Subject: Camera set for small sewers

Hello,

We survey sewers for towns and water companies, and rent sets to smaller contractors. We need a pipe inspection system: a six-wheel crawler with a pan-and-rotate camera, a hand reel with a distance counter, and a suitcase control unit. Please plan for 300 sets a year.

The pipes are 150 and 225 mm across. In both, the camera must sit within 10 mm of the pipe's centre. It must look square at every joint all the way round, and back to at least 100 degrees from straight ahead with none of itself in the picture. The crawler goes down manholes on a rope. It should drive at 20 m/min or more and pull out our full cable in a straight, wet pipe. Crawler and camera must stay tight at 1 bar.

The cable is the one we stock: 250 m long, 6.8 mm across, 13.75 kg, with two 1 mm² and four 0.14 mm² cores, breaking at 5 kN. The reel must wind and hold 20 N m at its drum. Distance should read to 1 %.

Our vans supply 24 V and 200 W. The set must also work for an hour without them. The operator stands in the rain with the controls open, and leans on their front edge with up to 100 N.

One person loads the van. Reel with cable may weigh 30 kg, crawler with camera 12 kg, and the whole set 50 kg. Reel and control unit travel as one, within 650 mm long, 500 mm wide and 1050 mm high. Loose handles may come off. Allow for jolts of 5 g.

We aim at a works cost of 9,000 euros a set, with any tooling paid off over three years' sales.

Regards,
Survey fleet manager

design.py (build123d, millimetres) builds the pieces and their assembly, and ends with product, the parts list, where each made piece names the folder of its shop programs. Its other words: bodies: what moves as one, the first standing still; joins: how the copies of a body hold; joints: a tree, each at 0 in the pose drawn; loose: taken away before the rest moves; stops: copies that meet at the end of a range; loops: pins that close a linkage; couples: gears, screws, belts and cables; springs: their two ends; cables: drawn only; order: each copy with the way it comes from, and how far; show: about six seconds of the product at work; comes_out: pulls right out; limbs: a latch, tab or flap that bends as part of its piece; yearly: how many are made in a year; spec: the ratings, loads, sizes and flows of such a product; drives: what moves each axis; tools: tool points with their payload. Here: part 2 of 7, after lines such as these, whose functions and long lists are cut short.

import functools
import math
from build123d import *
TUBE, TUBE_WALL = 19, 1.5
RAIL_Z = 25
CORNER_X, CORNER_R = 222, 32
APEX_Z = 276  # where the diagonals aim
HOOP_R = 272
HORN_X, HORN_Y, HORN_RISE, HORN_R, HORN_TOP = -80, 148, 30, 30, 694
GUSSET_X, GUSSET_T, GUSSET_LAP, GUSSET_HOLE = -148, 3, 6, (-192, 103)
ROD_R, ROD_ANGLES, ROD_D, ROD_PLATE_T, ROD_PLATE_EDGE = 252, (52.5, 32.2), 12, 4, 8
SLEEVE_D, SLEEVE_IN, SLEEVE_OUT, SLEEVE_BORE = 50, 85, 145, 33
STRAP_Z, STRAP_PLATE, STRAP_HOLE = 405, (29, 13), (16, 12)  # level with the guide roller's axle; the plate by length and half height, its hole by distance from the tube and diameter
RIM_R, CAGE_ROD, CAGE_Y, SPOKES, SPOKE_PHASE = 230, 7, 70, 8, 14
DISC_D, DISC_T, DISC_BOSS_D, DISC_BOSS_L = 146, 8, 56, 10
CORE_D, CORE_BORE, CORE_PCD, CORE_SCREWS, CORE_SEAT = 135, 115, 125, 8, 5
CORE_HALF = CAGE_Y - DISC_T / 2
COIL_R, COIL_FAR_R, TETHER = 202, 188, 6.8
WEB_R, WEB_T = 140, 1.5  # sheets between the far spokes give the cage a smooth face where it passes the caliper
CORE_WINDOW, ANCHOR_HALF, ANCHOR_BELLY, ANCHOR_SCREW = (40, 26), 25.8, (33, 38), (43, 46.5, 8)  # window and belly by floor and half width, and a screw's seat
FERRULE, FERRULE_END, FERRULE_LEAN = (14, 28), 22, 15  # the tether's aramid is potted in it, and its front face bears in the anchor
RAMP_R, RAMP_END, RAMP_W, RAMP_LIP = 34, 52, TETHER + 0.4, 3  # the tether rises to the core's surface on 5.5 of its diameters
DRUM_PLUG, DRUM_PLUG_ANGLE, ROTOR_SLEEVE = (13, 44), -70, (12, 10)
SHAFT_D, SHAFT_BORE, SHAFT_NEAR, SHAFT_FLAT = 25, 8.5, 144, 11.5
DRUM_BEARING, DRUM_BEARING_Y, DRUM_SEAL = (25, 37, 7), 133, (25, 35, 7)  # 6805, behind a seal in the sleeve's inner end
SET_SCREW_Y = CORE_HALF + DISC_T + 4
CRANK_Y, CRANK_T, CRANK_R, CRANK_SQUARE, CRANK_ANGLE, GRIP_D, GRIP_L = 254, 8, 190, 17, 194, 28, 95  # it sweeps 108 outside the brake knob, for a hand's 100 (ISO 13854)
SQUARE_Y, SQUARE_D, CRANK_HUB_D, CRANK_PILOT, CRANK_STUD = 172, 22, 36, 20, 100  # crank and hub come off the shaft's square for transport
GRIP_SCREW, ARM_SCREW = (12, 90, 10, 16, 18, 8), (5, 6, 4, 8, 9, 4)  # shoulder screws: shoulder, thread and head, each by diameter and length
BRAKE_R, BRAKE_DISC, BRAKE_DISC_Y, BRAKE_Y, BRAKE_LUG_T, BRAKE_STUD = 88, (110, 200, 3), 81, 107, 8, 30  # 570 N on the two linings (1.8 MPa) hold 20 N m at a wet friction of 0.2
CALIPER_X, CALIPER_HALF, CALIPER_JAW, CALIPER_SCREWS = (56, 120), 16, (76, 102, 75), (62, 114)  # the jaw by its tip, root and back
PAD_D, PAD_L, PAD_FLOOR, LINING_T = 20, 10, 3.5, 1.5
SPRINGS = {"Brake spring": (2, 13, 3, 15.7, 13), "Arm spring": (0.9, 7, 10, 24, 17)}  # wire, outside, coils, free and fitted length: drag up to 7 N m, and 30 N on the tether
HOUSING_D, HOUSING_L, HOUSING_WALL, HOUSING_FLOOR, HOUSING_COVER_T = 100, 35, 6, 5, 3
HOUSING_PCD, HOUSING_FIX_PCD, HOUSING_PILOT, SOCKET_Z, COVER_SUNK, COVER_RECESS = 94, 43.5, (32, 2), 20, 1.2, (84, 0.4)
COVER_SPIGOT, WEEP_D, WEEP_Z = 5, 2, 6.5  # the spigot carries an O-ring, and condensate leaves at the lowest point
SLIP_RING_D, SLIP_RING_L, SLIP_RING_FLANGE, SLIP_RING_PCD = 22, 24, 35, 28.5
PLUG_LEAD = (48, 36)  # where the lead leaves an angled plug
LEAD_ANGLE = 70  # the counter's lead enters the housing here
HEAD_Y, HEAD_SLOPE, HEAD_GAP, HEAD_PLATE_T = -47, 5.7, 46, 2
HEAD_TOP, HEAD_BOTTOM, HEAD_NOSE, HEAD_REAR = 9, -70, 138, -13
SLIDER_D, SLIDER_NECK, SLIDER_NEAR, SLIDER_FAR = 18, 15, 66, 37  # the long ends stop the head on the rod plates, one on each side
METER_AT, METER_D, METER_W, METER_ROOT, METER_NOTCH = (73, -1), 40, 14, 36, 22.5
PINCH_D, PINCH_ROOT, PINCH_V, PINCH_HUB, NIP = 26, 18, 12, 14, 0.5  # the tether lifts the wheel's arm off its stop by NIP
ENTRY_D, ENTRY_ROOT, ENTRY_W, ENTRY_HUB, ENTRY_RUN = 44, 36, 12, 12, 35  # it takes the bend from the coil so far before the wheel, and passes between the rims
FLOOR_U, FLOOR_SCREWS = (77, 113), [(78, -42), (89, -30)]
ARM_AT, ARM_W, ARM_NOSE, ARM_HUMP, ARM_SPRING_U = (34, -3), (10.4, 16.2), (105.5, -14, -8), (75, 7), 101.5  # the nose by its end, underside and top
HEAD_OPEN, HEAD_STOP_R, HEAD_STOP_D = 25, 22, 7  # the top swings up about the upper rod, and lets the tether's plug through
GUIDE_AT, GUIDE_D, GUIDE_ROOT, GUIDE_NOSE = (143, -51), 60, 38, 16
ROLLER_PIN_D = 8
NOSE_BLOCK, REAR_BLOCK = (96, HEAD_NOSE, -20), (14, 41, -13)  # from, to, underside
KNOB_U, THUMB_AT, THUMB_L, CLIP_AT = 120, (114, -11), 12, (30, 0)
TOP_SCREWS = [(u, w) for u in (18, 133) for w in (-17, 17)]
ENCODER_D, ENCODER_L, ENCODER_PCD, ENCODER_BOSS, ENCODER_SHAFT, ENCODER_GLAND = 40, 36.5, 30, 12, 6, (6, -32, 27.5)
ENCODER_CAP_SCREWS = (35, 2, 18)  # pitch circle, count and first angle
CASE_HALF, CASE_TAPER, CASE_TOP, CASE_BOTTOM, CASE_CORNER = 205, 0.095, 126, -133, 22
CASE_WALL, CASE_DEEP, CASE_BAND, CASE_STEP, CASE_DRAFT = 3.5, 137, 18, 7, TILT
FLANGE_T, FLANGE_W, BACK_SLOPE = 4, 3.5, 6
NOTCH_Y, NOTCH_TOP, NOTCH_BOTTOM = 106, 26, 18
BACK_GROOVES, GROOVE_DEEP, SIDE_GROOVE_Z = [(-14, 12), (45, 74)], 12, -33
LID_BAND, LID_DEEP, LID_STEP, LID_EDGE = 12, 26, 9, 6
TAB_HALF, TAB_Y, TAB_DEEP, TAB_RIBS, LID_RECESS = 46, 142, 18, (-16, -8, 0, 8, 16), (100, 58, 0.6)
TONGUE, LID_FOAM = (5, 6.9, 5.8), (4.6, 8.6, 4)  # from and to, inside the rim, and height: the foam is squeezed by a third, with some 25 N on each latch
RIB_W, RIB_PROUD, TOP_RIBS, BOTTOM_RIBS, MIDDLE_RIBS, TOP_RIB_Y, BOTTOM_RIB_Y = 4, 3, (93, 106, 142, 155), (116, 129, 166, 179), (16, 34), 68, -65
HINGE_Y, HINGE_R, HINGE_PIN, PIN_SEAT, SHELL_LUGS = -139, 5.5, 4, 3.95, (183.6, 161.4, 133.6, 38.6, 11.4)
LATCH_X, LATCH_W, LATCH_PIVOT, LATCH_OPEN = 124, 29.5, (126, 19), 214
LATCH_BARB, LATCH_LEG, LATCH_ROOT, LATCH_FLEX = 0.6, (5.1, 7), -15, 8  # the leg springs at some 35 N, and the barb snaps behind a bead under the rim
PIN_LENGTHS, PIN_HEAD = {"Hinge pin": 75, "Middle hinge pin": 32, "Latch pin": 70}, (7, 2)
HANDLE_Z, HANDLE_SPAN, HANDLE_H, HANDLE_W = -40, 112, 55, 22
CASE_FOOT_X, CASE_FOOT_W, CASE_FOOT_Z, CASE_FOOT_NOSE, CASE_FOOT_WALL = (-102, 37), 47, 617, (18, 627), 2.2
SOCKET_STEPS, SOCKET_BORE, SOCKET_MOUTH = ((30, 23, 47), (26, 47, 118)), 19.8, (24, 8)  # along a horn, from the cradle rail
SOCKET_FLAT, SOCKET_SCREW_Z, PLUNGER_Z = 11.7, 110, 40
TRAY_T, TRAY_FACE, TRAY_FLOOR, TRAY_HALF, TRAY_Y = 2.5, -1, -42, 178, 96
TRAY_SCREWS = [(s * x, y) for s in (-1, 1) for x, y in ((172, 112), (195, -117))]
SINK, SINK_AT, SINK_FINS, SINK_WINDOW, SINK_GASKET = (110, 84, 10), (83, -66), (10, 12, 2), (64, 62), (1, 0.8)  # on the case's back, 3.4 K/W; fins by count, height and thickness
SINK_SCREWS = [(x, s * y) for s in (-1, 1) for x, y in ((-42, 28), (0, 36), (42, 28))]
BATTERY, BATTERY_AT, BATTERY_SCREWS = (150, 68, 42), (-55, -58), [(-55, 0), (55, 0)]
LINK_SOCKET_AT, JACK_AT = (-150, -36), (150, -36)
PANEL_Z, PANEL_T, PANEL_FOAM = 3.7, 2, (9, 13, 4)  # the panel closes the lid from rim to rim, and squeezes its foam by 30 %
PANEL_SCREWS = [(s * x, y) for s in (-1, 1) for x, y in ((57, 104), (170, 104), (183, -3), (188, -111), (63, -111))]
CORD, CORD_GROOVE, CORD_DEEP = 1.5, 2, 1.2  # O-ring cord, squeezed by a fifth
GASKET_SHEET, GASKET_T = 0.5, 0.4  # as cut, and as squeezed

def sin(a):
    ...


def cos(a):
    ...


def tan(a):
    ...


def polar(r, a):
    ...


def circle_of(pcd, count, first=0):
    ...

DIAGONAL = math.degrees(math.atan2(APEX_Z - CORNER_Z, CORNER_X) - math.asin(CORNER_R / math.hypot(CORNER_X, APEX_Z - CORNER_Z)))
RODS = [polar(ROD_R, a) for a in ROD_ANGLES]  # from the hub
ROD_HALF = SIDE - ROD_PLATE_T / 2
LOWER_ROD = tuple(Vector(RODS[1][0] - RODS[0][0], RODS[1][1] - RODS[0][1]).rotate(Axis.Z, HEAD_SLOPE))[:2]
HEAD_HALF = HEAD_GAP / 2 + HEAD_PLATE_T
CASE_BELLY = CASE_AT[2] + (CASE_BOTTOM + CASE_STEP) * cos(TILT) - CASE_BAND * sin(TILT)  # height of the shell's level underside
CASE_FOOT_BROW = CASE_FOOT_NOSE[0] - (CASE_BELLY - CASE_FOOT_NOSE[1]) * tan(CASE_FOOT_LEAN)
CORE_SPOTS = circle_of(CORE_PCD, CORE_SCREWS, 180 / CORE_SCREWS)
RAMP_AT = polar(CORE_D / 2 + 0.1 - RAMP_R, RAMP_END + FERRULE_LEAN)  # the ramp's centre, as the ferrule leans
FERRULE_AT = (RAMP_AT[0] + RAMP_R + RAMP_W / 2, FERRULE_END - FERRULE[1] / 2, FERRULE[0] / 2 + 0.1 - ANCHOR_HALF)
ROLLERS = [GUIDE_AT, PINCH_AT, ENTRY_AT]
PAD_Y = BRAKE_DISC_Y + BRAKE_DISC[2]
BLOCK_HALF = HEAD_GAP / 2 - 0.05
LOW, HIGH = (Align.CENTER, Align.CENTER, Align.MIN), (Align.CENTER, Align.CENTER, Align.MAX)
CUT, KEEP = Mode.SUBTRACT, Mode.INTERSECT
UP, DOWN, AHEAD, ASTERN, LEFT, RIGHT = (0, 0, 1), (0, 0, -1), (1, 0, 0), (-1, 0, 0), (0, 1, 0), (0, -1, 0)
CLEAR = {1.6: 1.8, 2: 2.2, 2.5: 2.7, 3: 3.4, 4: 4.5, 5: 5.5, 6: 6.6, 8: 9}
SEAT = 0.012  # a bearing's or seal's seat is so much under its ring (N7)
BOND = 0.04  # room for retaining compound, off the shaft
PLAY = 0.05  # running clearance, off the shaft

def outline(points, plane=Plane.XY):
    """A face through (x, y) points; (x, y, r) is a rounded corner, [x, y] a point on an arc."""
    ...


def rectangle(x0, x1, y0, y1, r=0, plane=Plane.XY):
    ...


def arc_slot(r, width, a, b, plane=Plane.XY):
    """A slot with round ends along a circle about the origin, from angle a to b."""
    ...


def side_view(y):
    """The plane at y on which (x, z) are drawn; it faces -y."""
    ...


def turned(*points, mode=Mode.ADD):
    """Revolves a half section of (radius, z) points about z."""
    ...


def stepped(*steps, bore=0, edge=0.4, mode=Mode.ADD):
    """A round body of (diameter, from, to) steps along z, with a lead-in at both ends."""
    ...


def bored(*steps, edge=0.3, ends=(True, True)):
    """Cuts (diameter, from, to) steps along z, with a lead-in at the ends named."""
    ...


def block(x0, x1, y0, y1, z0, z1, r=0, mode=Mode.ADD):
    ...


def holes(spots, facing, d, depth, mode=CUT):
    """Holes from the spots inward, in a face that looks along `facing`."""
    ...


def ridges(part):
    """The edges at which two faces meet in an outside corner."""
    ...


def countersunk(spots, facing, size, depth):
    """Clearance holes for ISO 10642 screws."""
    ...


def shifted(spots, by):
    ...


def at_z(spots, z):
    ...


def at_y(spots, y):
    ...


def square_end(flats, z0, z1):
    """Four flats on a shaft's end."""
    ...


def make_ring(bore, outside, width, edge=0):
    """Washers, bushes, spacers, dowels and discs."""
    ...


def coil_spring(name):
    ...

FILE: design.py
def make_corner_plate():
    run = (APEX_Z - RAIL_Z) / tan(DIAGONAL) + GUSSET_LAP / tan(DIAGONAL / 2)
    with BuildPart() as plate:
        extrude(outline([(GUSSET_X, RAIL_Z - GUSSET_LAP, 2), (GUSSET_X, APEX_Z + GUSSET_X * tan(DIAGONAL) + GUSSET_LAP / cos(DIAGONAL), 2), (-run, RAIL_Z - GUSSET_LAP, CORNER_R + GUSSET_LAP)]), GUSSET_T)
        holes(at_z([GUSSET_HOLE], GUSSET_T), UP, 9, GUSSET_T)
    return plate.part


def make_rod_plate():
    outer, inner = HOOP_R - TUBE / 2, ROD_R - ROD_PLATE_EDGE
    first, last = ROD_ANGLES[0] + 2, ROD_ANGLES[1] - 2
    middle = (first + last) / 2
    with BuildPart() as plate:
        extrude(outline([polar(outer, first), list(polar(outer, middle)), polar(outer, last), polar(ROD_R, last), list(polar(inner + 2.4, last + 0.55)), polar(inner, last + 2),
                         list(polar(inner, middle)), polar(inner, first - 2), list(polar(inner + 2.4, first - 0.55)), polar(ROD_R, first)]), ROD_PLATE_T)
        holes(at_z(RODS, ROD_PLATE_T), UP, CLEAR[5], ROD_PLATE_T)
    return plate.part


def make_strap_plate():
    """Stands behind an upright; the strap that holds the reel back hooks into it."""
    (length, half), (at, d), root = STRAP_PLATE, STRAP_HOLE, -TUBE / 2
    with BuildPart() as plate:
        extrude(outline([(root, half), (root - length, half, 10), (root - length, -half, 10), (root, -half)]), ROD_PLATE_T)
        holes([(root - at, 0, ROD_PLATE_T)], UP, d, ROD_PLATE_T)
    return plate.part


def sleeve_blank():
    """As it is welded in: the bearing's seat is bored in the finished frame."""
    with BuildPart() as blank:
        stepped((SLEEVE_D, SLEEVE_IN, SLEEVE_OUT))
        bored((DRUM_SEAL[1] - SEAT, SLEEVE_IN, SLEEVE_IN + DRUM_SEAL[2]), (SLEEVE_BORE, SLEEVE_IN + DRUM_SEAL[2], DRUM_BEARING_Y), (DRUM_BEARING[1] - 0.6, DRUM_BEARING_Y, SLEEVE_OUT), edge=0.8)
    return blank.part


def make_hub_sleeve():
    with BuildPart() as sleeve:
        add(sleeve_blank())
        holes([(0, 0, SLEEVE_OUT)], UP, DRUM_BEARING[1] - SEAT, SLEEVE_OUT - DRUM_BEARING_Y)
        holes(at_z(circle_of(HOUSING_FIX_PCD, 3, 90), SLEEVE_OUT), UP, 3, 9)
    return sleeve.part


def make_brake_lug():
    with BuildPart() as lug:
        extrude(outline([(0, -21), (CALIPER_X[1], -CALIPER_HALF, 5), (CALIPER_X[1], CALIPER_HALF, 5), (0, 21)]), BRAKE_LUG_T)
        holes([(0, 0, BRAKE_LUG_T)], UP, SLEEVE_D, BRAKE_LUG_T)
        holes([(BRAKE_R, 0, BRAKE_LUG_T)], UP, 8, BRAKE_LUG_T)
        holes([(x, 0, BRAKE_LUG_T) for x in CALIPER_SCREWS], UP, CLEAR[6], BRAKE_LUG_T)
    return lug.part


def make_brake_caliper():
    """Reaches round the disc, so that the clamping force stays out of the drum's bearings. z is the distance from the reel's middle."""
    (rear, front), (tip, root, back), jaw, over = CALIPER_X, CALIPER_JAW, BRAKE_DISC_Y - LINING_T, PAD_Y + 1
    with BuildPart() as caliper:
        extrude(outline([(tip, back), (front, back, 5), (front, BRAKE_Y), (rear, BRAKE_Y), (rear, over, 3), (root, over, 2.6), (root, jaw, 2.6), (tip, jaw)], side_view(CALIPER_HALF)), 2 * CALIPER_HALF)
        holes([(BRAKE_R, 0, BRAKE_Y)], UP, PAD_D + 0.2, BRAKE_Y - over)
        holes([(x, 0, BRAKE_Y) for x in CALIPER_SCREWS], UP, 6, 16)
    return caliper.part


def make_brake_pad():
    """The spring presses it for a drag; the knob's stud comes down on its floor to lock."""
    with BuildPart() as pad:
        stepped((PAD_D, 0, PAD_L))
        bored((SPRINGS["Brake spring"][1] + 0.5, PAD_FLOOR, PAD_L), ends=(False, True))
    return pad.part


def make_brake_spring():
    return coil_spring("Brake spring")


def make_brake_disc():
    with BuildPart() as disc:
        stepped((BRAKE_DISC[1], 0, BRAKE_DISC[2]), bore=BRAKE_DISC[0], edge=0)
        countersunk(at_z(CORE_SPOTS, BRAKE_DISC[2]), UP, 5, BRAKE_DISC[2])
    return disc.part


# ---- Drum
def make_rim():
    with BuildPart() as rim:
        Torus(RIM_R, CAGE_ROD / 2)
    return rim.part


def make_spoke():
    with BuildPart() as spoke:
        stepped((CAGE_ROD, DISC_D / 2, RIM_R - CAGE_ROD / 2), edge=0)
    return spoke.part


def make_spoke_web():
    """Lies flush between two spokes, one of them on +x; the seams fill the grooves beside them."""
    edge, pitch = math.sqrt(WEB_T * (CAGE_ROD - WEB_T)), 360 / SPOKES
    ends = [(r, math.degrees(math.asin(edge / r))) for r in (DISC_D / 2, WEB_R)]
    inner, outer = ([polar(r, a), list(polar(r, pitch / 2)), polar(r, pitch - a)] for r, a in ends)
    with BuildPart() as web:
        extrude(outline(outer + inner[::-1]), WEB_T)
    return web.part


def make_hub_disc():
    face = CORE_HALF + DISC_T
    with BuildPart() as disc:
        stepped((DISC_D, CORE_HALF, face), (DISC_BOSS_D, face, face + DISC_BOSS_L))
        bored((SHAFT_D, CORE_HALF, face + DISC_BOSS_L), edge=0.5)
        holes(at_z(CORE_SPOTS, face), UP, 10.2, CORE_SEAT)
        holes(at_z(CORE_SPOTS, face), UP, CLEAR[5], DISC_T)
        holes([(DISC_BOSS_D / 2, 0, SET_SCREW_Y)], AHEAD, 6, DISC_BOSS_D / 2)
    return disc.part


def anchor_spots(x):
    return [(x, s * ANCHOR_SCREW[1], t * ANCHOR_SCREW[2]) for s in (-1, 1) for t in (-1, 1)]


def make_drum_core():
    """With the tether run off and the anchor out, a hand reaches the plug through the window."""
    floor, half = CORE_WINDOW
    with BuildPart() as core:
        stepped((CORE_D, -CORE_HALF, CORE_HALF), bore=CORE_BORE)
        for s in (-1, 1):
            holes(at_z(CORE_SPOTS, s * CORE_HALF), (0, 0, s), 5, 16)
        block(floor, CORE_D, -CORE_D, CORE_D, -half, half, mode=CUT)
        holes(anchor_spots(floor), AHEAD, 4, 14)
    return core.part


def anchor_way(plane):
    """The tether's way through the anchor, as the ferrule leans: its cores turn down into the drum, and it runs out on the ramp under a rounded lip."""
    (u, t), rim, end = RAMP_AT, CORE_D / 2 + 0.1, RAMP_END + FERRULE_LEAN
    floor, roof, back = u + RAMP_R, u + RAMP_R + RAMP_W, FERRULE_END - FERRULE[1] - 9.5
    lip = math.degrees(math.acos((roof + RAMP_LIP) / (rim - RAMP_LIP)))
    nose = polar(rim - RAMP_LIP, lip)
    return outline([(SHAFT_D, back), (floor, back, 9), (floor, t), list(shifted([polar(RAMP_R, end / 2)], RAMP_AT)[0]), polar(rim, end), polar(CORE_D, end), polar(CORE_D, lip), polar(rim, lip),
                    list(shifted([polar(RAMP_LIP, 90 + lip / 2)], nose)[0]), (roof, nose[1]), (roof, back - RAMP_W, 9 + RAMP_W), (SHAFT_D, back - RAMP_W)], plane)


def ferrule_screw():
    """Where the ferrule's set screw enters the anchor's belly, and the way that it looks."""
    _, t, z = FERRULE_AT
    return tuple(Vector((ANCHOR_BELLY[0] - t * sin(FERRULE_LEAN)) / cos(FERRULE_LEAN), t, z).rotate(Axis.Z, -FERRULE_LEAN)), (*polar(1, 180 - FERRULE_LEAN), 0)


def make_tether_anchor():
    """Fills the core's window, so that the first layer lies on a whole cylinder. The ferrule is laid in from its side, and three dead turns stay on the core."""
    floor, (belly, half), (d, length), (u, t, z) = CORE_WINDOW[0], ANCHOR_BELLY, FERRULE, FERRULE_AT
    chord, side = math.sqrt((CORE_D / 2) ** 2 - floor**2), Plane.XY.offset(-ANCHOR_HALF).rotated((0, 0, -FERRULE_LEAN))
    (x, y, _), facing = ferrule_screw()
    with BuildPart() as anchor:
        extrude(outline([(floor, -chord), [CORE_D / 2, 0], (floor, chord), (floor, half, 6.2), (belly, half + belly - floor), (belly, floor - belly - half), (floor, -half, 6.2)]), ANCHOR_HALF, both=True)
        extrude(anchor_way(side), ANCHOR_HALF + z + RAMP_W / 2, mode=CUT)
        with BuildSketch(side) as pocket:
            with Locations((u - 0.1, t - 0.1)):
                Rectangle(d + 0.2, length + 0.2)
                with GridLocations(0, length - 5.8, 1, 2):
                    SlotCenterToCenter(d + 0.2, 6)  # the corners are relieved, so that the ferrule's face bears flat
        extrude(pocket.sketch, ANCHOR_HALF + z + d / 2, mode=CUT)
        holes([(x + 2 * facing[0], y + 2 * facing[1], z)], facing, 5, 16)
        holes(anchor_spots(CORE_D / 2), AHEAD, 8, CORE_D / 2 - ANCHOR_SCREW[0])
        holes(anchor_spots(CORE_D / 2), AHEAD, CLEAR[4], CORE_D / 2 - floor)
    return anchor.part


def make_drum_plug():
    """In-line plug and socket, mated."""
    d, half = DRUM_PLUG[0], DRUM_PLUG[1] / 2
    with BuildPart() as plug:
        stepped((d - 5, -half, 6 - half), (d, 6 - half, half - 6), (d - 5, half - 6, half), edge=0.8)
    return plug.part


def make_drum_shaft():
    """z runs toward the crank."""
    groove = DRUM_BEARING_Y + DRUM_BEARING[2]
    end, d = SQUARE_Y + CRANK_T - 0.2, SHAFT_D - BOND
    with BuildPart() as shaft:
        stepped((d, -SHAFT_NEAR, -groove - 1.3), (23.9, -groove - 1.3, -groove), (d, -groove, groove), (23.9, groove, groove + 1.3), (d, groove + 1.3, SQUARE_Y), (SQUARE_D, SQUARE_Y, end))
        bored((ROTOR_SLEEVE[0], -SHAFT_NEAR, ROTOR_SLEEVE[1] - SHAFT_NEAR), (SHAFT_BORE, ROTOR_SLEEVE[1] - SHAFT_NEAR, end - 20), (10, end - 20, end), ends=(True, False))
        square_end(CRANK_SQUARE, SQUARE_Y, end)
        for s in (-1, 1):
            block(SHAFT_FLAT, SHAFT_D, -SHAFT_D, SHAFT_D, s * SET_SCREW_Y - 5, s * SET_SCREW_Y + 5, mode=CUT)
        with BuildSketch(Plane.YZ):
            with Locations((0, -6)):
                SlotOverall(22, 7, rotation=90)
        extrude(amount=SHAFT_D, mode=CUT)  # way out for the lead
    return shaft.part


def make_tether_coil():
    half, inner, rise = CORE_HALF - 2, CORE_D / 2, 1.9
    layers, turns = round((COIL_R - inner) / TETHER), round(2 * half / TETHER)
    corners = [(inner, -half), (COIL_R - rise, -half), (COIL_FAR_R - rise, half), (inner, half)]
    points = []
    for a, b, count, out in zip(corners, corners[1:], (layers, turns, layers), ((0, -rise), (rise, 0), (0, rise))):
        for k in range(count):
            along = lambda t: (a[0] + (b[0] - a[0]) * t / count, a[1] + (b[1] - a[1]) * t / count)
            points += [along(k), [along(k + 0.5)[0] + out[0], along(k + 0.5)[1] + out[1]]]
    with BuildPart() as coil:
        turned(*points, corners[-1])
    return coil.part


def make_crank_hub():
    """A smooth round stem that carries the crank out past the hand on the brake knob. The shaft centres it, and drives it by two flats."""
    end, flats, round_end = CRANK_Y + CRANK_T - 0.2, CRANK_SQUARE / 2 + 0.05, SQUARE_D / 2 + 0.1
    with BuildPart() as hub:
        stepped((CRANK_HUB_D, SQUARE_Y - CRANK_PILOT, CRANK_Y), (SQUARE_D, CRANK_Y, end))
        bored((SHAFT_D + 0.02, SQUARE_Y - CRANK_PILOT, SQUARE_Y), (10.5, SQUARE_Y, end), edge=0.5, ends=(True, False))
        block(-flats, flats, -round_end, round_end, SQUARE_Y, SQUARE_Y + CRANK_T + 0.3, 4.1, CUT)
        square_end(CRANK_SQUARE, CRANK_Y, end)
    return hub.part


def make_crank():
    with BuildPart() as crank:
        extrude(outline([(0, -18), (CRANK_R, -11), [CRANK_R + 11, 0], (CRANK_R, 11), (0, 18), [-18, 0]]), CRANK_T)
        half = CRANK_SQUARE / 2 + 0.1
        block(-half, half, -half, half, 0, CRANK_T, 0.5, CUT)
        holes([(CRANK_R, 0, CRANK_T)], UP, GRIP_SCREW[2], CRANK_T)
    return crank.part


def make_crank_grip():
    bore, seat, head = GRIP_SCREW[0] / 2 + 0.1, GRIP_SCREW[1] - 0.4, GRIP_SCREW[4] / 2 + 0.5
    with BuildPart() as grip:
        turned((bore, 0), (GRIP_D / 2 - 3, 0), (GRIP_D / 2, GRIP_L * 0.6), (GRIP_D / 2, GRIP_L, 3), (head, GRIP_L), (head, seat), (bore, seat))
    return grip.part


def make_hub_housing():
    """Its pilot enters the bearing's seat, and centres the slip ring on the shaft."""
    with BuildPart() as housing:
        stepped((HOUSING_D, 0, HOUSING_L), edge=0.8)
        stepped((DRUM_BEARING[1] - PLAY, -HOUSING_PILOT[1], 1), bore=HOUSING_PILOT[0], edge=0.3)
        bored((12, 0, HOUSING_FLOOR), (HOUSING_D - 2 * HOUSING_WALL, HOUSING_FLOOR, HOUSING_L), edge=0.8, ends=(False, True))
        holes(at_z(circle_of(HOUSING_PCD, 4, 45), HOUSING_L), UP, 2.5, 8)
        holes(at_z(circle_of(HOUSING_FIX_PCD, 3, 90), HOUSING_FLOOR), UP, CLEAR[3], HOUSING_FLOOR)
        holes(at_z(circle_of(SLIP_RING_PCD, 3, 30), HOUSING_FLOOR), UP, 2.5, HOUSING_FLOOR)
        holes([(0, -HOUSING_D / 2, SOCKET_Z)], RIGHT, 22, 1.5)  # spot face
        holes([(0, -HOUSING_D / 2, SOCKET_Z)], RIGHT, 16, 2 * HOUSING_WALL)
        holes([(0, -HOUSING_D / 2, WEEP_Z)], RIGHT, WEEP_D, HOUSING_WALL + 1)
        holes(at_z([polar(36, LEAD_ANGLE)], HOUSING_FLOOR), UP, 6, HOUSING_FLOOR)
    return housing.part


def make_housing_gasket():
    with BuildPart() as gasket:
        stepped((SLEEVE_D, 0, GASKET_SHEET), bore=DRUM_BEARING[1], edge=0)
        holes(at_z(circle_of(HOUSING_FIX_PCD, 3, 90), GASKET_SHEET), UP, 3.2, GASKET_SHEET)
    return gasket.part


def make_housing_cover():
    spigot, root, top, (recess, deep) = HOUSING_D / 2 - HOUSING_WALL - PLAY, HOUSING_D / 2 - HOUSING_WALL - CORD_DEEP, HOUSING_COVER_T, COVER_RECESS
    inner, outer = -(COVER_SPIGOT + CORD_GROOVE) / 2, -(COVER_SPIGOT - CORD_GROOVE) / 2
    with BuildPart() as cover:
        turned((0, -COVER_SPIGOT), (spigot - 0.5, -COVER_SPIGOT), (spigot, 0.5 - COVER_SPIGOT), (spigot, inner), (root, inner), (root, outer), (spigot, outer), (spigot, 0),
               (HOUSING_D / 2, 0), (HOUSING_D / 2, top, 1.5), (recess / 2, top), (recess / 2 - deep, top - deep), (0, top - deep))
        holes(at_z(circle_of(HOUSING_PCD, 4, 45), top), UP, 5, COVER_SUNK)
        holes(at_z(circle_of(HOUSING_PCD, 4, 45), top), UP, CLEAR[2.5], top)
    return cover.part


def make_drum_slip_ring():
    with BuildPart() as stator:
        stepped((SLIP_RING_FLANGE, 0, 2), (SLIP_RING_D, 2, SLIP_RING_L - 6))
        holes([(0, 0, 0)], DOWN, SHAFT_BORE + 0.2, 8)
        holes(at_z(circle_of(SLIP_RING_PCD, 3, 30), 2), UP, CLEAR[2.5], 2)
    return stator.part


def make_drum_slip_rotor():
    return make_ring(0, SHAFT_BORE - PLAY, 19, 0.4)


def make_link_socket():
    """Six-pole panel socket, M16 x 1."""
    with BuildPart() as socket:
        stepped((16, -10, 0), (21, 0, 3), (16, 3, 13))
    return socket.part


def make_link_plug():
    """Six-pole angled plug; the lead leaves along +x."""
    with BuildPart() as plug:
        stepped((24, 0, 20), (21, 20, 24), (25, 24, 48), edge=1.5)
        holes([(30, 0, PLUG_LEAD[1])], AHEAD, 17, 23, Mode.ADD)
        holes([(PLUG_LEAD[0], 0, PLUG_LEAD[1])], AHEAD, 10, 24, Mode.ADD)
        holes([(0, 0, 0)], DOWN, 16, 10)
    return plug.part


def make_plug_cap():
    """Dust cap that covers the plug's nut, with the eye that it hangs by."""
    with BuildPart() as cap:
        turned((0, -17), (5, -17), (5, -12), (14.5, -9, 2), (14.5, 20, 1.5), (0, 20))
        holes([(0, 0, 20)], UP, 23.4, 20)
        with Locations(Plane((0, 0, -22), z_dir=AHEAD)):
            Torus(5.5, 1.5)
    return cap.part


# ---- Counter head: drawn in (u, v), z toward the encoder's side
def make_guide_rod():
    with BuildPart() as rod:
        stepped((ROD_D, -ROD_HALF, ROD_HALF))
        for s in (-1, 1):
            holes([(0, 0, s * ROD_HALF)], (0, 0, s), 5, 14)
    return rod.part


def make_head_plate():
    (u, v), back, front, ease = GUIDE_AT, METER_AT[0] - METER_NOTCH, METER_AT[0] + METER_NOTCH, math.degrees(0.2 / HEAD_STOP_R)
    with BuildPart() as plate:
        extrude(outline([(HEAD_REAR, HEAD_TOP + 2, 8), (8, HEAD_TOP + 2), (12, HEAD_TOP), (back, HEAD_TOP, 2), (back, METER_AT[1]), [METER_AT[0], METER_AT[1] - METER_NOTCH], (front, METER_AT[1]), (front, HEAD_TOP, 2),
                         (HEAD_NOSE, HEAD_TOP), (HEAD_NOSE, -8), (126, -8, 2), (126, -22, 12),
                         (u + GUIDE_NOSE * cos(55), v + GUIDE_NOSE * sin(55)), [u + GUIDE_NOSE, v], (u, v - GUIDE_NOSE), (u - 22, v - 13, 8), (116, HEAD_BOTTOM),
                         (LOWER_ROD[0] - 10, HEAD_BOTTOM, 10), (LOWER_ROD[0] / 2 - 7, LOWER_ROD[1] / 2 - 8, 100), (HEAD_REAR, -6, 10)]), HEAD_PLATE_T)
        for spots, d in (([(0, 0), LOWER_ROD], SLIDER_NECK + 0.2), (ROLLERS, CLEAR[4]), (FLOOR_SCREWS, CLEAR[3]), ([THUMB_AT], CLEAR[5])):
            holes(at_z(spots, HEAD_PLATE_T), UP, d, HEAD_PLATE_T)
        extrude(arc_slot(HEAD_STOP_R, HEAD_STOP_D + 0.4, ease - HEAD_OPEN, -ease), HEAD_PLATE_T, mode=CUT)
    return plate.part


def floor_leg():
    """A leg of the head's floor, from where its bend ends."""
    (rear, front), ((u0, v0), (u1, v1)), foot = FLOOR_U, FLOOR_SCREWS, HEAD_BOTTOM + 2 * HEAD_PLATE_T
    return [(rear, foot), (rear, v0 - 10, 3), (u0 - 5, v0 - 1, 3), (u1 - 3, v1 + 4.5, 3), (u1 + 6, v1 + 4.5, 3), (front - 10, v0 - 8, 10), (front, foot + 6, 3), (front, foot)]


def make_head_floor():
    """A channel between the plates, which closes the head from below and keeps it square."""
    (rear, front), t, half, under = FLOOR_U, HEAD_PLATE_T, HEAD_GAP / 2, HEAD_BOTTOM
    side = [(under + 2 * t, half), (under, half, 2 * t)], [(under + t, half - t, t), (under + 2 * t, half - t)]
    with BuildPart() as floor:
        extrude(outline([*side[0], *[(v, -w, *r) for v, w, *r in (side[1] + side[0])[::-1]], *side[1]], Plane.YZ.offset(rear)), front - rear)
        for z in (-half, half - t):
            extrude(outline(floor_leg(), Plane.XY.offset(z)), t)
        holes(at_z(FLOOR_SCREWS, half), UP, 3, HEAD_GAP)
    return floor.part


def encoder_spots():
    return shifted(circle_of(ENCODER_PCD, 2), METER_AT)


def make_head_top():
    """Lies on the plates' upper edges: x is u, y across."""
    with BuildPart() as top:
        block(REAR_BLOCK[0], HEAD_NOSE, -HEAD_HALF, HEAD_HALF, 0, HEAD_PLATE_T, 2)
        block(METER_AT[0] - 20, METER_AT[0] + 20, -METER_W / 2 - 2, METER_W / 2 + 2, 0, HEAD_PLATE_T, 2, CUT)  # the measuring wheel stands through
        block(METER_AT[0] - 21, METER_AT[0] + 21, 0.4 - ARM_W[1], -HEAD_GAP, 0, HEAD_PLATE_T, 2, CUT)  # and so does the encoder
        holes(at_z([*TOP_SCREWS, CLIP_AT], HEAD_PLATE_T), UP, CLEAR[3], HEAD_PLATE_T)
        holes([(KNOB_U, 0, HEAD_PLATE_T)], UP, CLEAR[8], HEAD_PLATE_T)
    return top.part


def make_nose_block():
    """Its slot guides the wheel's arm, which rests on the slot's floor while there is no tether."""
    (back, front, under), (near, far), (end, floor, _) = NOSE_BLOCK, ARM_W, ARM_NOSE
    with BuildPart() as nose:
        extrude(outline([(back, under + 3), (back + 8, under), (front - 5, under), (front, under + 5), (front, HEAD_TOP), (back, HEAD_TOP)], Plane.XY.offset(-BLOCK_HALF)), 2 * BLOCK_HALF)
        extrude(rectangle(back - 5, end + 3.6, near - 0.2, far + 0.2, 3.05, side_view(HEAD_TOP)), HEAD_TOP - floor, mode=CUT)
        holes([(ARM_SPRING_U, HEAD_TOP, (near + far) / 2)], LEFT, SPRINGS["Arm spring"][1] + 0.5, HEAD_TOP - floor - 1)
        for s in (-1, 1):
            holes(at_z([THUMB_AT], s * BLOCK_HALF), (0, 0, s), 5, 14)
        holes([(KNOB_U, HEAD_TOP, 0)], LEFT, 8, 23)
        holes(at_y(TOP_SCREWS[2:], HEAD_TOP), LEFT, 3, 8.5)
    return nose.part


def make_rear_block():
    """Hinges the head's top on the upper slider, and carries the wheel's arm."""
    (_, front, under), boss = REAR_BLOCK, HEAD_TOP + 2
    with BuildPart() as rear:
        extrude(outline([(front, under), (front, HEAD_TOP), (12, HEAD_TOP, 8), (8, boss, 5), (0, boss), [-boss, 0], (0, -boss), (10, under, 5)], Plane.XY.offset(-BLOCK_HALF)), 2 * BLOCK_HALF)
        block(ARM_AT[0] - 8, front, under, HEAD_TOP, ARM_W[0] - 0.1, BLOCK_HALF, mode=CUT)
        holes([(0, 0, BLOCK_HALF)], UP, SLIDER_D + 0.2, 2 * BLOCK_HALF)
        holes(at_z([ARM_AT], ARM_W[0] - 0.1), UP, ARM_SCREW[2], 11)
        for s in (-1, 1):
            holes(at_z([polar(HEAD_STOP_R, -HEAD_OPEN)], s * BLOCK_HALF), (0, 0, s), 4, 11)
        holes(at_y([*TOP_SCREWS[:2], CLIP_AT], HEAD_TOP), LEFT, 3, 8.5)
    return rear.part


def make_wheel_arm():
    """Carries encoder and measuring wheel. Its hump meets the head's top before the tether can leave the grooves."""
    (u, v), (near, far), (end, under, top) = ARM_AT, ARM_W, ARM_NOSE
    with BuildPart() as arm:
        extrude(outline([(u, v + 6), [u - 6, v], (u, v - 6), (u + 24, under, 20), (end, under), (end, top), (end - 11, top, 3.2), (end - 12.5, 3, 3), ARM_HUMP, (u + 21, ARM_HUMP[1], 20)], Plane.XY.offset(near)), far - near)
        for spots, d in (([ARM_AT], ARM_SCREW[0] + 0.02), ([METER_AT], ENCODER_BOSS + 0.02), (encoder_spots(), CLEAR[3])):
            holes(at_z(spots, far), UP, d, far - near)
    return arm.part


def make_arm_spring():
    return coil_spring("Arm spring")


def make_slider():
    """Plain bush on a rod, and spacer between the plates."""
    with BuildPart() as slider:
        stepped((SLIDER_NECK, -SLIDER_FAR, -HEAD_GAP / 2), (SLIDER_D, -HEAD_GAP / 2, HEAD_GAP / 2), (SLIDER_NECK, HEAD_GAP / 2, SLIDER_NEAR), edge=0.3)
        bored((ROD_D + 0.2, -SLIDER_FAR, SLIDER_NEAR))
    return slider.part


def make_roller_pin():
    with BuildPart() as pin:
        stepped((ROLLER_PIN_D - 2 * PLAY, -HEAD_GAP / 2, HEAD_GAP / 2), edge=0.3)
        for s in (-1, 1):
            holes([(0, 0, s * HEAD_GAP / 2)], (0, 0, s), 4, 10)
    return pin.part


def make_guide_roller():
    half, rim, root = HEAD_GAP / 2 - 0.5, GUIDE_D / 2, GUIDE_ROOT / 2
    with BuildPart() as roller:
        turned((0, -half), (rim, -half, 2), (rim, -13, 2), (root - 3.9, 0, 8), (rim, 13, 2), (rim, half, 2), (0, half))
        bored((ROLLER_PIN_D, -half, half))
    return roller.part


def make_pinch_roller():
    """Its V centres the tether under the measuring wheel."""
    half, rim, root, hub = HEAD_GAP / 2 - 0.5, PINCH_D / 2, PINCH_ROOT / 2, PINCH_HUB / 2
    side = [(hub, half), (hub, PINCH_V + 2), (rim, PINCH_V + 2), (rim, PINCH_V)]
    with BuildPart() as roller:
        turned((0, half), *side, (root - 0.24, 0, 4), *[(r, -z) for r, z in side[::-1]], (0, -half))
        bored((ROLLER_PIN_D, -half, half))
    return roller.part


def make_entry_roller():
    """The rear block lies over its rim, and keeps the tether in the groove."""
    half, groove = HEAD_GAP / 2 - 0.5, TETHER / 2 + 0.4
    side = [(ENTRY_HUB / 2, half), (ENTRY_HUB / 2, ENTRY_W / 2), (ENTRY_D / 2, ENTRY_W / 2), (ENTRY_D / 2, groove + 0.5), (ENTRY_ROOT / 2 + groove * (1 - cos(70)), groove * sin(70))]
    with BuildPart() as roller:
        turned((0, half), *side, [ENTRY_ROOT / 2, 0], *[(r, -z) for r, z in side[::-1]], (0, -half))
        bored((ROLLER_PIN_D, -half, half))
    return roller.part


def make_measuring_wheel():
    groove = TETHER / 2 + 0.2
    with BuildPart() as wheel:
        stepped((16, -METER_W / 2 - 8, -METER_W / 2), (METER_D, -METER_W / 2, METER_W / 2), edge=0.8)
        Torus(METER_ROOT / 2 + groove, groove, mode=CUT)
        bored((ENCODER_SHAFT, -METER_W / 2 - 8, METER_W / 2))
        holes([(8, 0, -METER_W / 2 - 4)], AHEAD, 4, 8)
    return wheel.part


def make_encoder():
    with BuildPart() as encoder:
        stepped((ENCODER_BOSS, -2, 0), (ENCODER_D + 2, 0, ENCODER_L / 2), (ENCODER_D, ENCODER_L / 2, ENCODER_L), edge=1)
        holes([ENCODER_GLAND], RIGHT, 11, 16, Mode.ADD)
        with BuildSketch(Plane(ENCODER_GLAND, z_dir=LEFT).offset(2)):
            RegularPolygon(6, 6, major_radius=False)
        extrude(amount=7)
        holes(at_z(circle_of(ENCODER_CAP_SCREWS[0] + 2, *ENCODER_CAP_SCREWS[1:]), ENCODER_L), UP, 7, 7)  # the cap's screws stand in scallops
        holes(at_z(circle_of(*ENCODER_CAP_SCREWS), ENCODER_L - 4.5), UP, 4.5, 2.5, Mode.ADD)
        holes(at_z(circle_of(*ENCODER_CAP_SCREWS), ENCODER_L - 4.5), UP, 2, 1.2)
        holes([(0, 0, -2)], DOWN, ENCODER_SHAFT + 0.1, 14)
        holes(at_z(circle_of(ENCODER_PCD, 2), 0), DOWN, 3, 6)
    return encoder.part


def make_encoder_shaft():
    with BuildPart() as shaft:
        stepped((ENCODER_SHAFT, -ARM_W[1] - METER_W, 12))
        block(ENCODER_SHAFT / 2 - 0.5, 5, -5, 5, -ARM_W[1] - METER_W, -ARM_W[1], mode=CUT)
    return shaft.part


def make_counter_connector():
    """M12 socket on its clip with the angled plug in it; the clip's screw is at the origin."""
    with BuildPart() as connector:
        block(-8, 5, -5, 5, 0, 1.5, 1)
        holes([(-6, 0, 7)], AHEAD, 14, 10, Mode.ADD)
        holes([(-16, 0, 8)], AHEAD, 11, 34, Mode.ADD)
        holes([(-54, -24, 10)], RIGHT, 17, 34, Mode.ADD)
        holes([(-54, y, 10) for y in (-17, -11, -5, 1)], RIGHT, 18, 3, Mode.ADD)  # ribs for grip
        holes([(-54, -24, 10)], RIGHT, 11, 6)
        holes([(0, 0, 1.5)], UP, CLEAR[3], 1.5)
    return connector.part


# ---- Control unit
def case_half(y):
    return CASE_HALF - CASE_TAPER * y

def tab_line(inset):
    """The finger tab's bow above the case's top edge."""
    return [(TAB_HALF - inset, CASE_TOP - 14), (TAB_HALF - inset, CASE_TOP - 8 - inset / 2), [0, TAB_Y - inset], (inset - TAB_HALF, CASE_TOP - 8 - inset / 2), (inset - TAB_HALF, CASE_TOP - 14)]


def rim_outline(inset, z):
    top, bottom, r = CASE_TOP - inset, CASE_BOTTOM + inset, max(CASE_CORNER - inset, 5)
    return outline([(inset - case_half(bottom), bottom, r), (case_half(bottom) - inset, bottom, r), (case_half(top) - inset, top, r), (inset - case_half(top), top, r)], Plane.XY.offset(z))


def tub_outline(wall, z):
    """The shell behind its rim: a trapezium with a notch in each corner."""
    draft = wall + (-z - CASE_BAND) * tan(CASE_DRAFT)
    inset, notch, r = CASE_STEP + draft, NOTCH_Y - draft, max(5 - wall, 2.5)
    top, bottom = CASE_TOP - inset, CASE_BOTTOM + inset
    right = [(case_half(-NOTCH_Y) - inset - NOTCH_BOTTOM, bottom, r), (case_half(-NOTCH_Y) - inset - NOTCH_BOTTOM, -notch, 3 + wall), (case_half(-notch) - inset, -notch, r),
             (case_half(notch) - inset, notch, r), (case_half(NOTCH_Y) - inset - NOTCH_TOP, notch, 3 + wall), (case_half(NOTCH_Y) - inset - NOTCH_TOP, top, r)]
    return outline(right + [(-x, y, r) for x, y, r in right[::-1]], Plane.XY.offset(z))


@functools.cache
def shell_body(wall):
    """The shell's outside, or with a wall the room in it."""
    back, above = wall - CASE_DEEP, 1 if wall else 0
    with BuildPart() as body:
        loft([tub_outline(wall, back), tub_outline(wall, wall - CASE_BAND)], ruled=True)
        loft([rim_outline(FLANGE_W + wall + CASE_BAND * tan(2), wall - CASE_BAND), rim_outline(FLANGE_W + wall, above)], ruled=True)
        if not wall:
            extrude(rim_outline(0, 0), FLANGE_T, DOWN, taper=2)
        extrude(outline([(0, back - 1), (CASE_TOP, back - 1), (CASE_TOP, back + CASE_TOP * tan(BACK_SLOPE)), (0, back)], Plane.YZ), 2 * CASE_HALF, both=True, mode=CUT)
        for low, high in BACK_GROOVES:
            floor = back + GROOVE_DEEP + max(low, 0) * tan(BACK_SLOPE)
            extrude(outline([(low - wall - 1, back - 1), (high + wall + 1, back - 1), (high + wall - 2, floor, 2 + wall), (low - wall + 2, floor, 2 + wall)], Plane.YZ), 2 * CASE_HALF, both=True, mode=CUT)
        low, high = BACK_GROOVES[0]
        for s in (-1, 1):  # a groove runs up each side and fades toward the rim
            ends = ((back - 1, case_half(0) - CASE_STEP - 24, low + 3.5, high - 3.5), (SIDE_GROOVE_Z + wall, case_half(0) - CASE_STEP - 4, low + 8, high - 8))
            loft([rectangle(*sorted((s * (x - wall), s * 2 * CASE_HALF)), y0 - wall, y1 + wall, 2 + wall, Plane.XY.offset(z)) for z, x, y0, y1 in ends], ruled=True, mode=CUT)
    return body.part


def rib(x, profile):
    """A rib along the pull with its draft, widest at the parting face; the profile is in (Y, Z)."""
    lean = 40 * tan(1)
    slab = outline([(x - RIB_W / 2, 0), (x - RIB_W / 2 + lean, -40), (x + RIB_W / 2 - lean, -40), (x + RIB_W / 2, 0), (x + RIB_W / 2 - lean, 40), (x - RIB_W / 2 + lean, 40)], side_view(200))
    return Solid.extrude(slab, (0, -400, 0)) & Solid.extrude(outline(profile, Plane.YZ.offset(x - RIB_W)), (2 * RIB_W, 0, 0))


def both_sides(xs):
    return [s * x for s in (-1, 1) for x in xs]


def on_horn(s, z):
    """A point on a horn's axis, as the case has it."""
    return (CASE.inverse() * SOCKETS[s > 0] * Pos(0, 0, z)).position


def socket_spots():
    return [tuple(on_horn(s, SOCKET_SCREW_Z))[:2] for s in (-1, 1)]


def shell_moulding():
    guard = [(CASE_TOP - 5, 0), (CASE_TOP + 6, 0), (CASE_TOP + 5.5, -9, 5), (CASE_TOP - 5, 2 - CASE_BAND)]
    bead = [(CASE_TOP - 1.45, -FLANGE_T), (CASE_TOP - 0.6, -FLANGE_T - LATCH_BARB), (CASE_TOP - 0.3, -FLANGE_T - LATCH_BARB), (CASE_TOP - 0.2, -FLANGE_T)]
    lug = [(CASE_BOTTOM + 5, 0), (HINGE_Y + HINGE_R, 0), [HINGE_Y, HINGE_R], (HINGE_Y - HINGE_R, 0), (HINGE_Y - HINGE_R + 1, -4), (CASE_BOTTOM + 5, 2 - CASE_BAND)]
    with BuildPart() as shell:
        add(shell_body(0))
        for xs, profile in ((SHELL_LUGS, lug), (TOP_RIBS, guard)):
            for x in both_sides(xs):
                add(rib(x, profile))
        for x in both_sides([LATCH_X]):
            extrude(outline(bead, Plane.YZ.offset(x)), LATCH_W / 2, both=True)
        extrude(rim_outline(TONGUE[0], 0), TONGUE[2], UP, taper=1)
        extrude(rim_outline(TONGUE[1], 0), TONGUE[2], UP, taper=-1, mode=CUT)
        add(shell_room(), mode=CUT)
        block(SINK_AT[0] - SINK_WINDOW[0] / 2, SINK_AT[0] + SINK_WINDOW[0] / 2, SINK_AT[1] - SINK_WINDOW[1] / 2, SINK_AT[1] + SINK_WINDOW[1] / 2, -CASE_DEEP, CASE_WALL - CASE_DEEP, 3, CUT)
        with Locations(*at_z(socket_spots(), CASE_WALL - CASE_DEEP)):
            Cone(6.5, 6, on_horn(1, 0).Z - SOCKET_FLAT + CASE_DEEP - CASE_WALL, align=LOW)
        with Locations(*at_z(TRAY_SCREWS, -CASE_BAND + 1)):
            Cone(3.7, 3.5, TRAY_FACE - TRAY_T + CASE_BAND - 1, align=LOW)
        holes(at_z(TRAY_SCREWS, TRAY_FACE - TRAY_T), UP, 2.3, 8)
    return shell.part


def shell_room():
    with BuildPart() as room:
        add(shell_body(CASE_WALL))
        fillet(ridges(room.part).filter_by_position(Axis.Z, -CASE_DEEP, 0), CASE_WALL / 2)
    return room.part


def make_case_shell():
    with BuildPart() as shell:
        add(shell_moulding())
        for at, facing, d, depth in shell_drillings():
            holes([at], facing, d, depth)
    return shell.part


def shell_wall(x, z, side):
    """A point on the shell's top (1) or bottom (-1) wall, and the way it faces."""
    edge = (CASE_TOP if side > 0 else CASE_BOTTOM) - side * (CASE_STEP + (-z - CASE_BAND) * tan(CASE_DRAFT))
    return (x, edge, z), (0, side * cos(CASE_DRAFT), -sin(CASE_DRAFT))


def foot_screw_spots():
    return [shell_wall(x, z, -1) for x in both_sides([HORN_Y]) for z in (-CASE_BAND - 18, -CASE_BAND - 58)]


def handle_screw_spots():
    return [shell_wall(x, HANDLE_Z, 1) for x in both_sides([HANDLE_SPAN / 2])]


def shell_drillings():
    """What is drilled in a jig after moulding: (place, facing, diameter, depth)."""
    return [*[((x + math.copysign(RIB_W / 2, x), HINGE_Y, 0), (math.copysign(1, x), 0, 0), PIN_SEAT, RIB_W + 0.5) for x in both_sides(SHELL_LUGS)],
            *[(at, facing, CLEAR[5], CASE_WALL + 1) for at, facing in handle_screw_spots()], *[(at, facing, 3.2, CASE_WALL + 1) for at, facing in foot_screw_spots()],
            *[(at, DOWN, CLEAR[size], CASE_WALL + 3) for spots, size in ((shifted(BATTERY_SCREWS, BATTERY_AT), 4), (shifted(SINK_SCREWS, SINK_AT), 3), (socket_spots(), 5)) for at in at_z(spots, -CASE_DEEP)],
            *[(tuple(on_horn(s, SOCKET_STEPS[1][1] + 9)), RIGHT, SOCKET_STEPS[1][0] + 0.1, 9) for s in (-1, 1)],
            ((*LINK_SOCKET_AT, -CASE_DEEP), DOWN, 16.2, CASE_WALL + 1), ((*JACK_AT, -CASE_DEEP), DOWN, 8.2, CASE_WALL + 1)]


@functools.cache
def lid_body(wall):
    """The lid's outside, or with a wall the room in it."""
    below, face = -1 if wall else 0, LID_DEEP - wall
    with BuildPart() as body:
        extrude(rim_outline(LID_STEP + wall, below), face - below, taper=4)
        fillet(body.faces().sort_by(Axis.Z)[-1].edges(), LID_EDGE - wall)
        with BuildPart() as band:
            extrude(rim_outline(wall, below), LID_BAND - wall - below, taper=2)
            fillet(band.faces().sort_by(Axis.Z)[-1].edges(), 5 - wall)
    return body.part


def lid_tab():
    """The finger tab is a scoop, open to the front, with ribs for grip."""
    bow = Edge.make_three_point_arc(*[Vector(*p) for p in tab_line(CASE_WALL)[1:4]])
    with BuildPart() as tab:
        loft([outline(tab_line(0)), outline(tab_line(1), Plane.XY.offset(TAB_DEEP))], ruled=True)
        loft([outline([(p[0], CASE_TOP - 20) if k in (0, 4) else p for k, p in enumerate(tab_line(inset))], Plane.XY.offset(z)) for inset, z in ((CASE_WALL, CASE_WALL), (CASE_WALL - 0.3, TAB_DEEP))], ruled=True, mode=CUT)
        with Locations(*[(x, bow.arc_center.Y + math.sqrt(bow.radius**2 - x**2), CASE_WALL) for x in TAB_RIBS]):
            Cone(1.3, 0.9, TAB_DEEP - CASE_WALL - 1, align=LOW)
    return tab.part


def rib_pairs(xs):
    """Each pair of ribs, from its inner to its outer one."""
    return [(s * a, s * b) for s in (-1, 1) for a, b in zip(xs[::2], xs[1::2])]


def lid_drillings():
    hinge = [((x + math.copysign(RIB_W / 2, x), HINGE_Y, 0), (math.copysign(1, x), 0, 0), HINGE_PIN + 0.2, abs(x - inner) + RIB_W + 0.5) for inner, x in rib_pairs(MIDDLE_RIBS + BOTTOM_RIBS)[::-1]]
    return hinge + [((x + math.copysign(RIB_W / 2, x), *LATCH_PIVOT), (math.copysign(1, x), 0, 0), PIN_SEAT, RIB_W + 0.5) for x in both_sides(TOP_RIBS[::-1])]


def hinge_hollows():
    """The barrels between the hinge ribs are cored from below."""
    half = HINGE_PIN / 2 + 0.3
    arch = [(HINGE_Y - half - 0.2, -HINGE_R), (HINGE_Y - half, 0), [HINGE_Y, half], (HINGE_Y + half, 0), (HINGE_Y + half + 0.2, -HINGE_R)]
    return [Solid.extrude(outline(arch, Plane.YZ.offset(min(a, b) + RIB_W / 2 + 0.2)), (abs(b - a) - RIB_W - 0.4, 0, 0)) for a, b in rib_pairs(MIDDLE_RIBS + BOTTOM_RIBS)]


def lid_moulding():
    crest = LID_DEEP + RIB_PROUD
    top = [(TOP_RIB_Y, LID_DEEP - 1), (TOP_RIB_Y, LID_DEEP - 0.2), (CASE_TOP - 9, crest, 7), (CASE_TOP - 4, LID_DEEP - 1), (CASE_TOP + 6, LID_DEEP - 2, 5), (CASE_TOP + 7, 0), (CASE_TOP - 2, 0), (CASE_TOP - 2, 5)]
    knuckle = [(CASE_BOTTOM + 7, crest, 7), (CASE_BOTTOM, LID_BAND + 6), (HINGE_Y - HINGE_R + 1, 7), (HINGE_Y - HINGE_R, 0), [HINGE_Y, -HINGE_R], (HINGE_Y + HINGE_R, 0), (CASE_BOTTOM + 2, 0), (CASE_BOTTOM + 2, 5)]
    web = [(CASE_TOP - 2, 0), (CASE_TOP + 6.5, 0), (CASE_TOP + 6, LID_BAND + 1), (CASE_TOP + 3.6, LID_BAND + 1), (CASE_TOP + 3.3, CASE_WALL), (CASE_TOP - 2, CASE_WALL)]
    barrel = [(CASE_BOTTOM + 2, 0), (CASE_BOTTOM + 2, CASE_WALL), (HINGE_Y + 2.7, CASE_WALL), [HINGE_Y, HINGE_R - 1], (HINGE_Y - HINGE_R + 1, 0), [HINGE_Y, 1 - HINGE_R], (HINGE_Y + HINGE_R - 1, 0)]
    recess = lambda inset, z: rectangle(inset - LID_RECESS[0] / 2, LID_RECESS[0] / 2 - inset, inset - LID_RECESS[1] / 2 - 3, LID_RECESS[1] / 2 - inset - 3, 4 - inset, Plane.XY.offset(z))
    with BuildPart() as lid:
        add(lid_body(0))
        add(lid_tab())
        loft([recess(0, LID_DEEP), recess(LID_RECESS[2], LID_DEEP - LID_RECESS[2])], ruled=True, mode=CUT)
        for xs, profile in ((TOP_RIBS, web), (MIDDLE_RIBS + BOTTOM_RIBS, barrel)):
            for a, b in rib_pairs(xs):
                extrude(outline(profile, Plane.YZ.offset(min(a, b))), abs(b - a))
        for x in both_sides(TOP_RIBS):
            add(rib(x, top))
        for xs, y in ((BOTTOM_RIBS, BOTTOM_RIB_Y), (MIDDLE_RIBS, CASE_BOTTOM + 20)):
            for x in both_sides(xs):
                add(rib(x, [(y, LID_DEEP - 1), (y, LID_DEEP - 0.2), *knuckle]))
        add([lid_body(CASE_WALL), *hinge_hollows()], mode=CUT)
        with Locations(*at_z(PANEL_SCREWS, PANEL_Z + PANEL_T)):
            Cone(3, 3.2, LID_DEEP - 1 - PANEL_Z - PANEL_T, align=LOW)
        with Locations(*at_z(PANEL_SCREWS, PANEL_Z + PANEL_T)):
            Cone(1.2, 1, 14, align=LOW, mode=CUT)
    return lid.part


def make_case_lid():
    with BuildPart() as lid:
        add(lid_moulding())
        for at, facing, d, depth in lid_drillings():
            holes([at], facing, d, depth)
    return lid.part


def make_lid_seal(foam=LID_FOAM):
    """Foam tape on the lid's ledge."""
    with BuildPart() as seal:
        for inset, mode in zip(foam, (Mode.ADD, CUT)):
            extrude(rim_outline(inset, LID_BAND - CASE_WALL), foam[2], DOWN, mode=mode)
    return seal.part


def make_latch():
    """Drawn in (Y, Z) from its pin; the lid's seal holds its hook against the bead behind the shell's rim."""
    (inner, outer), rim = LATCH_LEG, -FLANGE_T - LATCH_PIVOT[1]
    hook = rim - LATCH_BARB
    with BuildPart() as latch:
        extrude(outline([(0, -4.5), [-4.5, 0], (0, 4.5), (outer, 3, 3), (outer, hook - 2.6), (outer + 1.5, hook - 9), (inner + 1.7, hook - 9), (inner, hook - 2.6), (-3.3, hook - 2.6),
                         (-3.3, hook - 0.7), (-1.8, rim), (-1.45, rim), (-0.6, hook), (inner, hook, 1), (inner, -8, 2)], Plane.YZ), LATCH_W / 2, both=True)
        holes([(LATCH_W / 2, 0, 0)], AHEAD, HINGE_PIN + 0.3, LATCH_W)
    return latch.part


def make_hinge_pin(name="Hinge pin"):
    with BuildPart() as pin:
        stepped((HINGE_PIN, -PIN_LENGTHS[name], 0), (PIN_HEAD[0], 0, PIN_HEAD[1]), edge=0.6)
    return pin.part


def make_handle():
    """Bridge handle with M5 inserts; it stands on z = 0."""
    half = HANDLE_SPAN / 2
    with BuildPart() as handle:
        extrude(outline([(-half - 12, 0), (-half + 10, 0), (-half + 13, HANDLE_H - 19, 10), (half - 13, HANDLE_H - 19, 10), (half - 10, 0), (half + 12, 0), (half + 15, HANDLE_H - 11, 10),
                         (half - 17, HANDLE_H, 20), (17 - half, HANDLE_H, 20), (-half - 15, HANDLE_H - 11, 10)], Plane.XZ), HANDLE_W / 2, both=True)
        fillet([e for e in handle.edges() if abs(e.center().Y) > HANDLE_W / 2 - 0.01 and e.center().Z > 0.01], 5)
        holes([(x, 0, 0) for x in (-half, half)], DOWN, 5, 12)
    return handle.part


def foot_screw_xs():
    return [(CASE * Pos(at)).position.X for at, _ in foot_screw_spots()[:2]]


def foot_body(wall):
    """The skid's outside, or with a wall the room in it; drawn level, where it stands along x and z."""
    (rear, front), (step, nose), half, floor = CASE_FOOT_X, CASE_FOOT_NOSE, CASE_FOOT_W / 2 - wall, CASE_FOOT_Z + wall
    ahead = [(CASE_FOOT_BROW - wall - 0.4, floor), (CASE_FOOT_BROW - wall, CASE_BELLY)] if wall else [(front - 0.2, floor), (front, nose), (step, nose, CASE_FOOT_WALL / 2), (CASE_FOOT_BROW, CASE_BELLY)]
    lean = (CASE_BELLY - floor) * tan(1)
    with BuildPart() as body:
        extrude(outline([(rear + 1 + wall, floor, 6 - wall), *ahead, (rear + wall, CASE_BELLY)], side_view(half)), 2 * half)
        extrude(outline([(lean - half, floor), (half - lean, floor), (half, CASE_BELLY), (-half, CASE_BELLY)], Plane.YZ), -rear, both=True, mode=KEEP)
        if wall:
            fillet(body.edges().filter_by_position(Axis.Z, floor - 1, CASE_BELLY - 1), wall / 2)
    return body.part


def foot_slot():
    """The open mouth of the skid's nose."""
    nose, half = CASE_FOOT_NOSE[1], CASE_FOOT_W / 2 - CASE_FOOT_WALL - 0.8
    with BuildPart() as slot:
        extrude(rectangle(-half, half, CASE_FOOT_Z + CASE_FOOT_WALL, nose - CASE_FOOT_WALL, 1.2, Plane.YZ.offset(CASE_FOOT_BROW)), 60, taper=-0.7)
        fillet(slot.faces().sort_by(Axis.X)[0].edges(), CASE_FOOT_WALL / 2)
    return slot.part
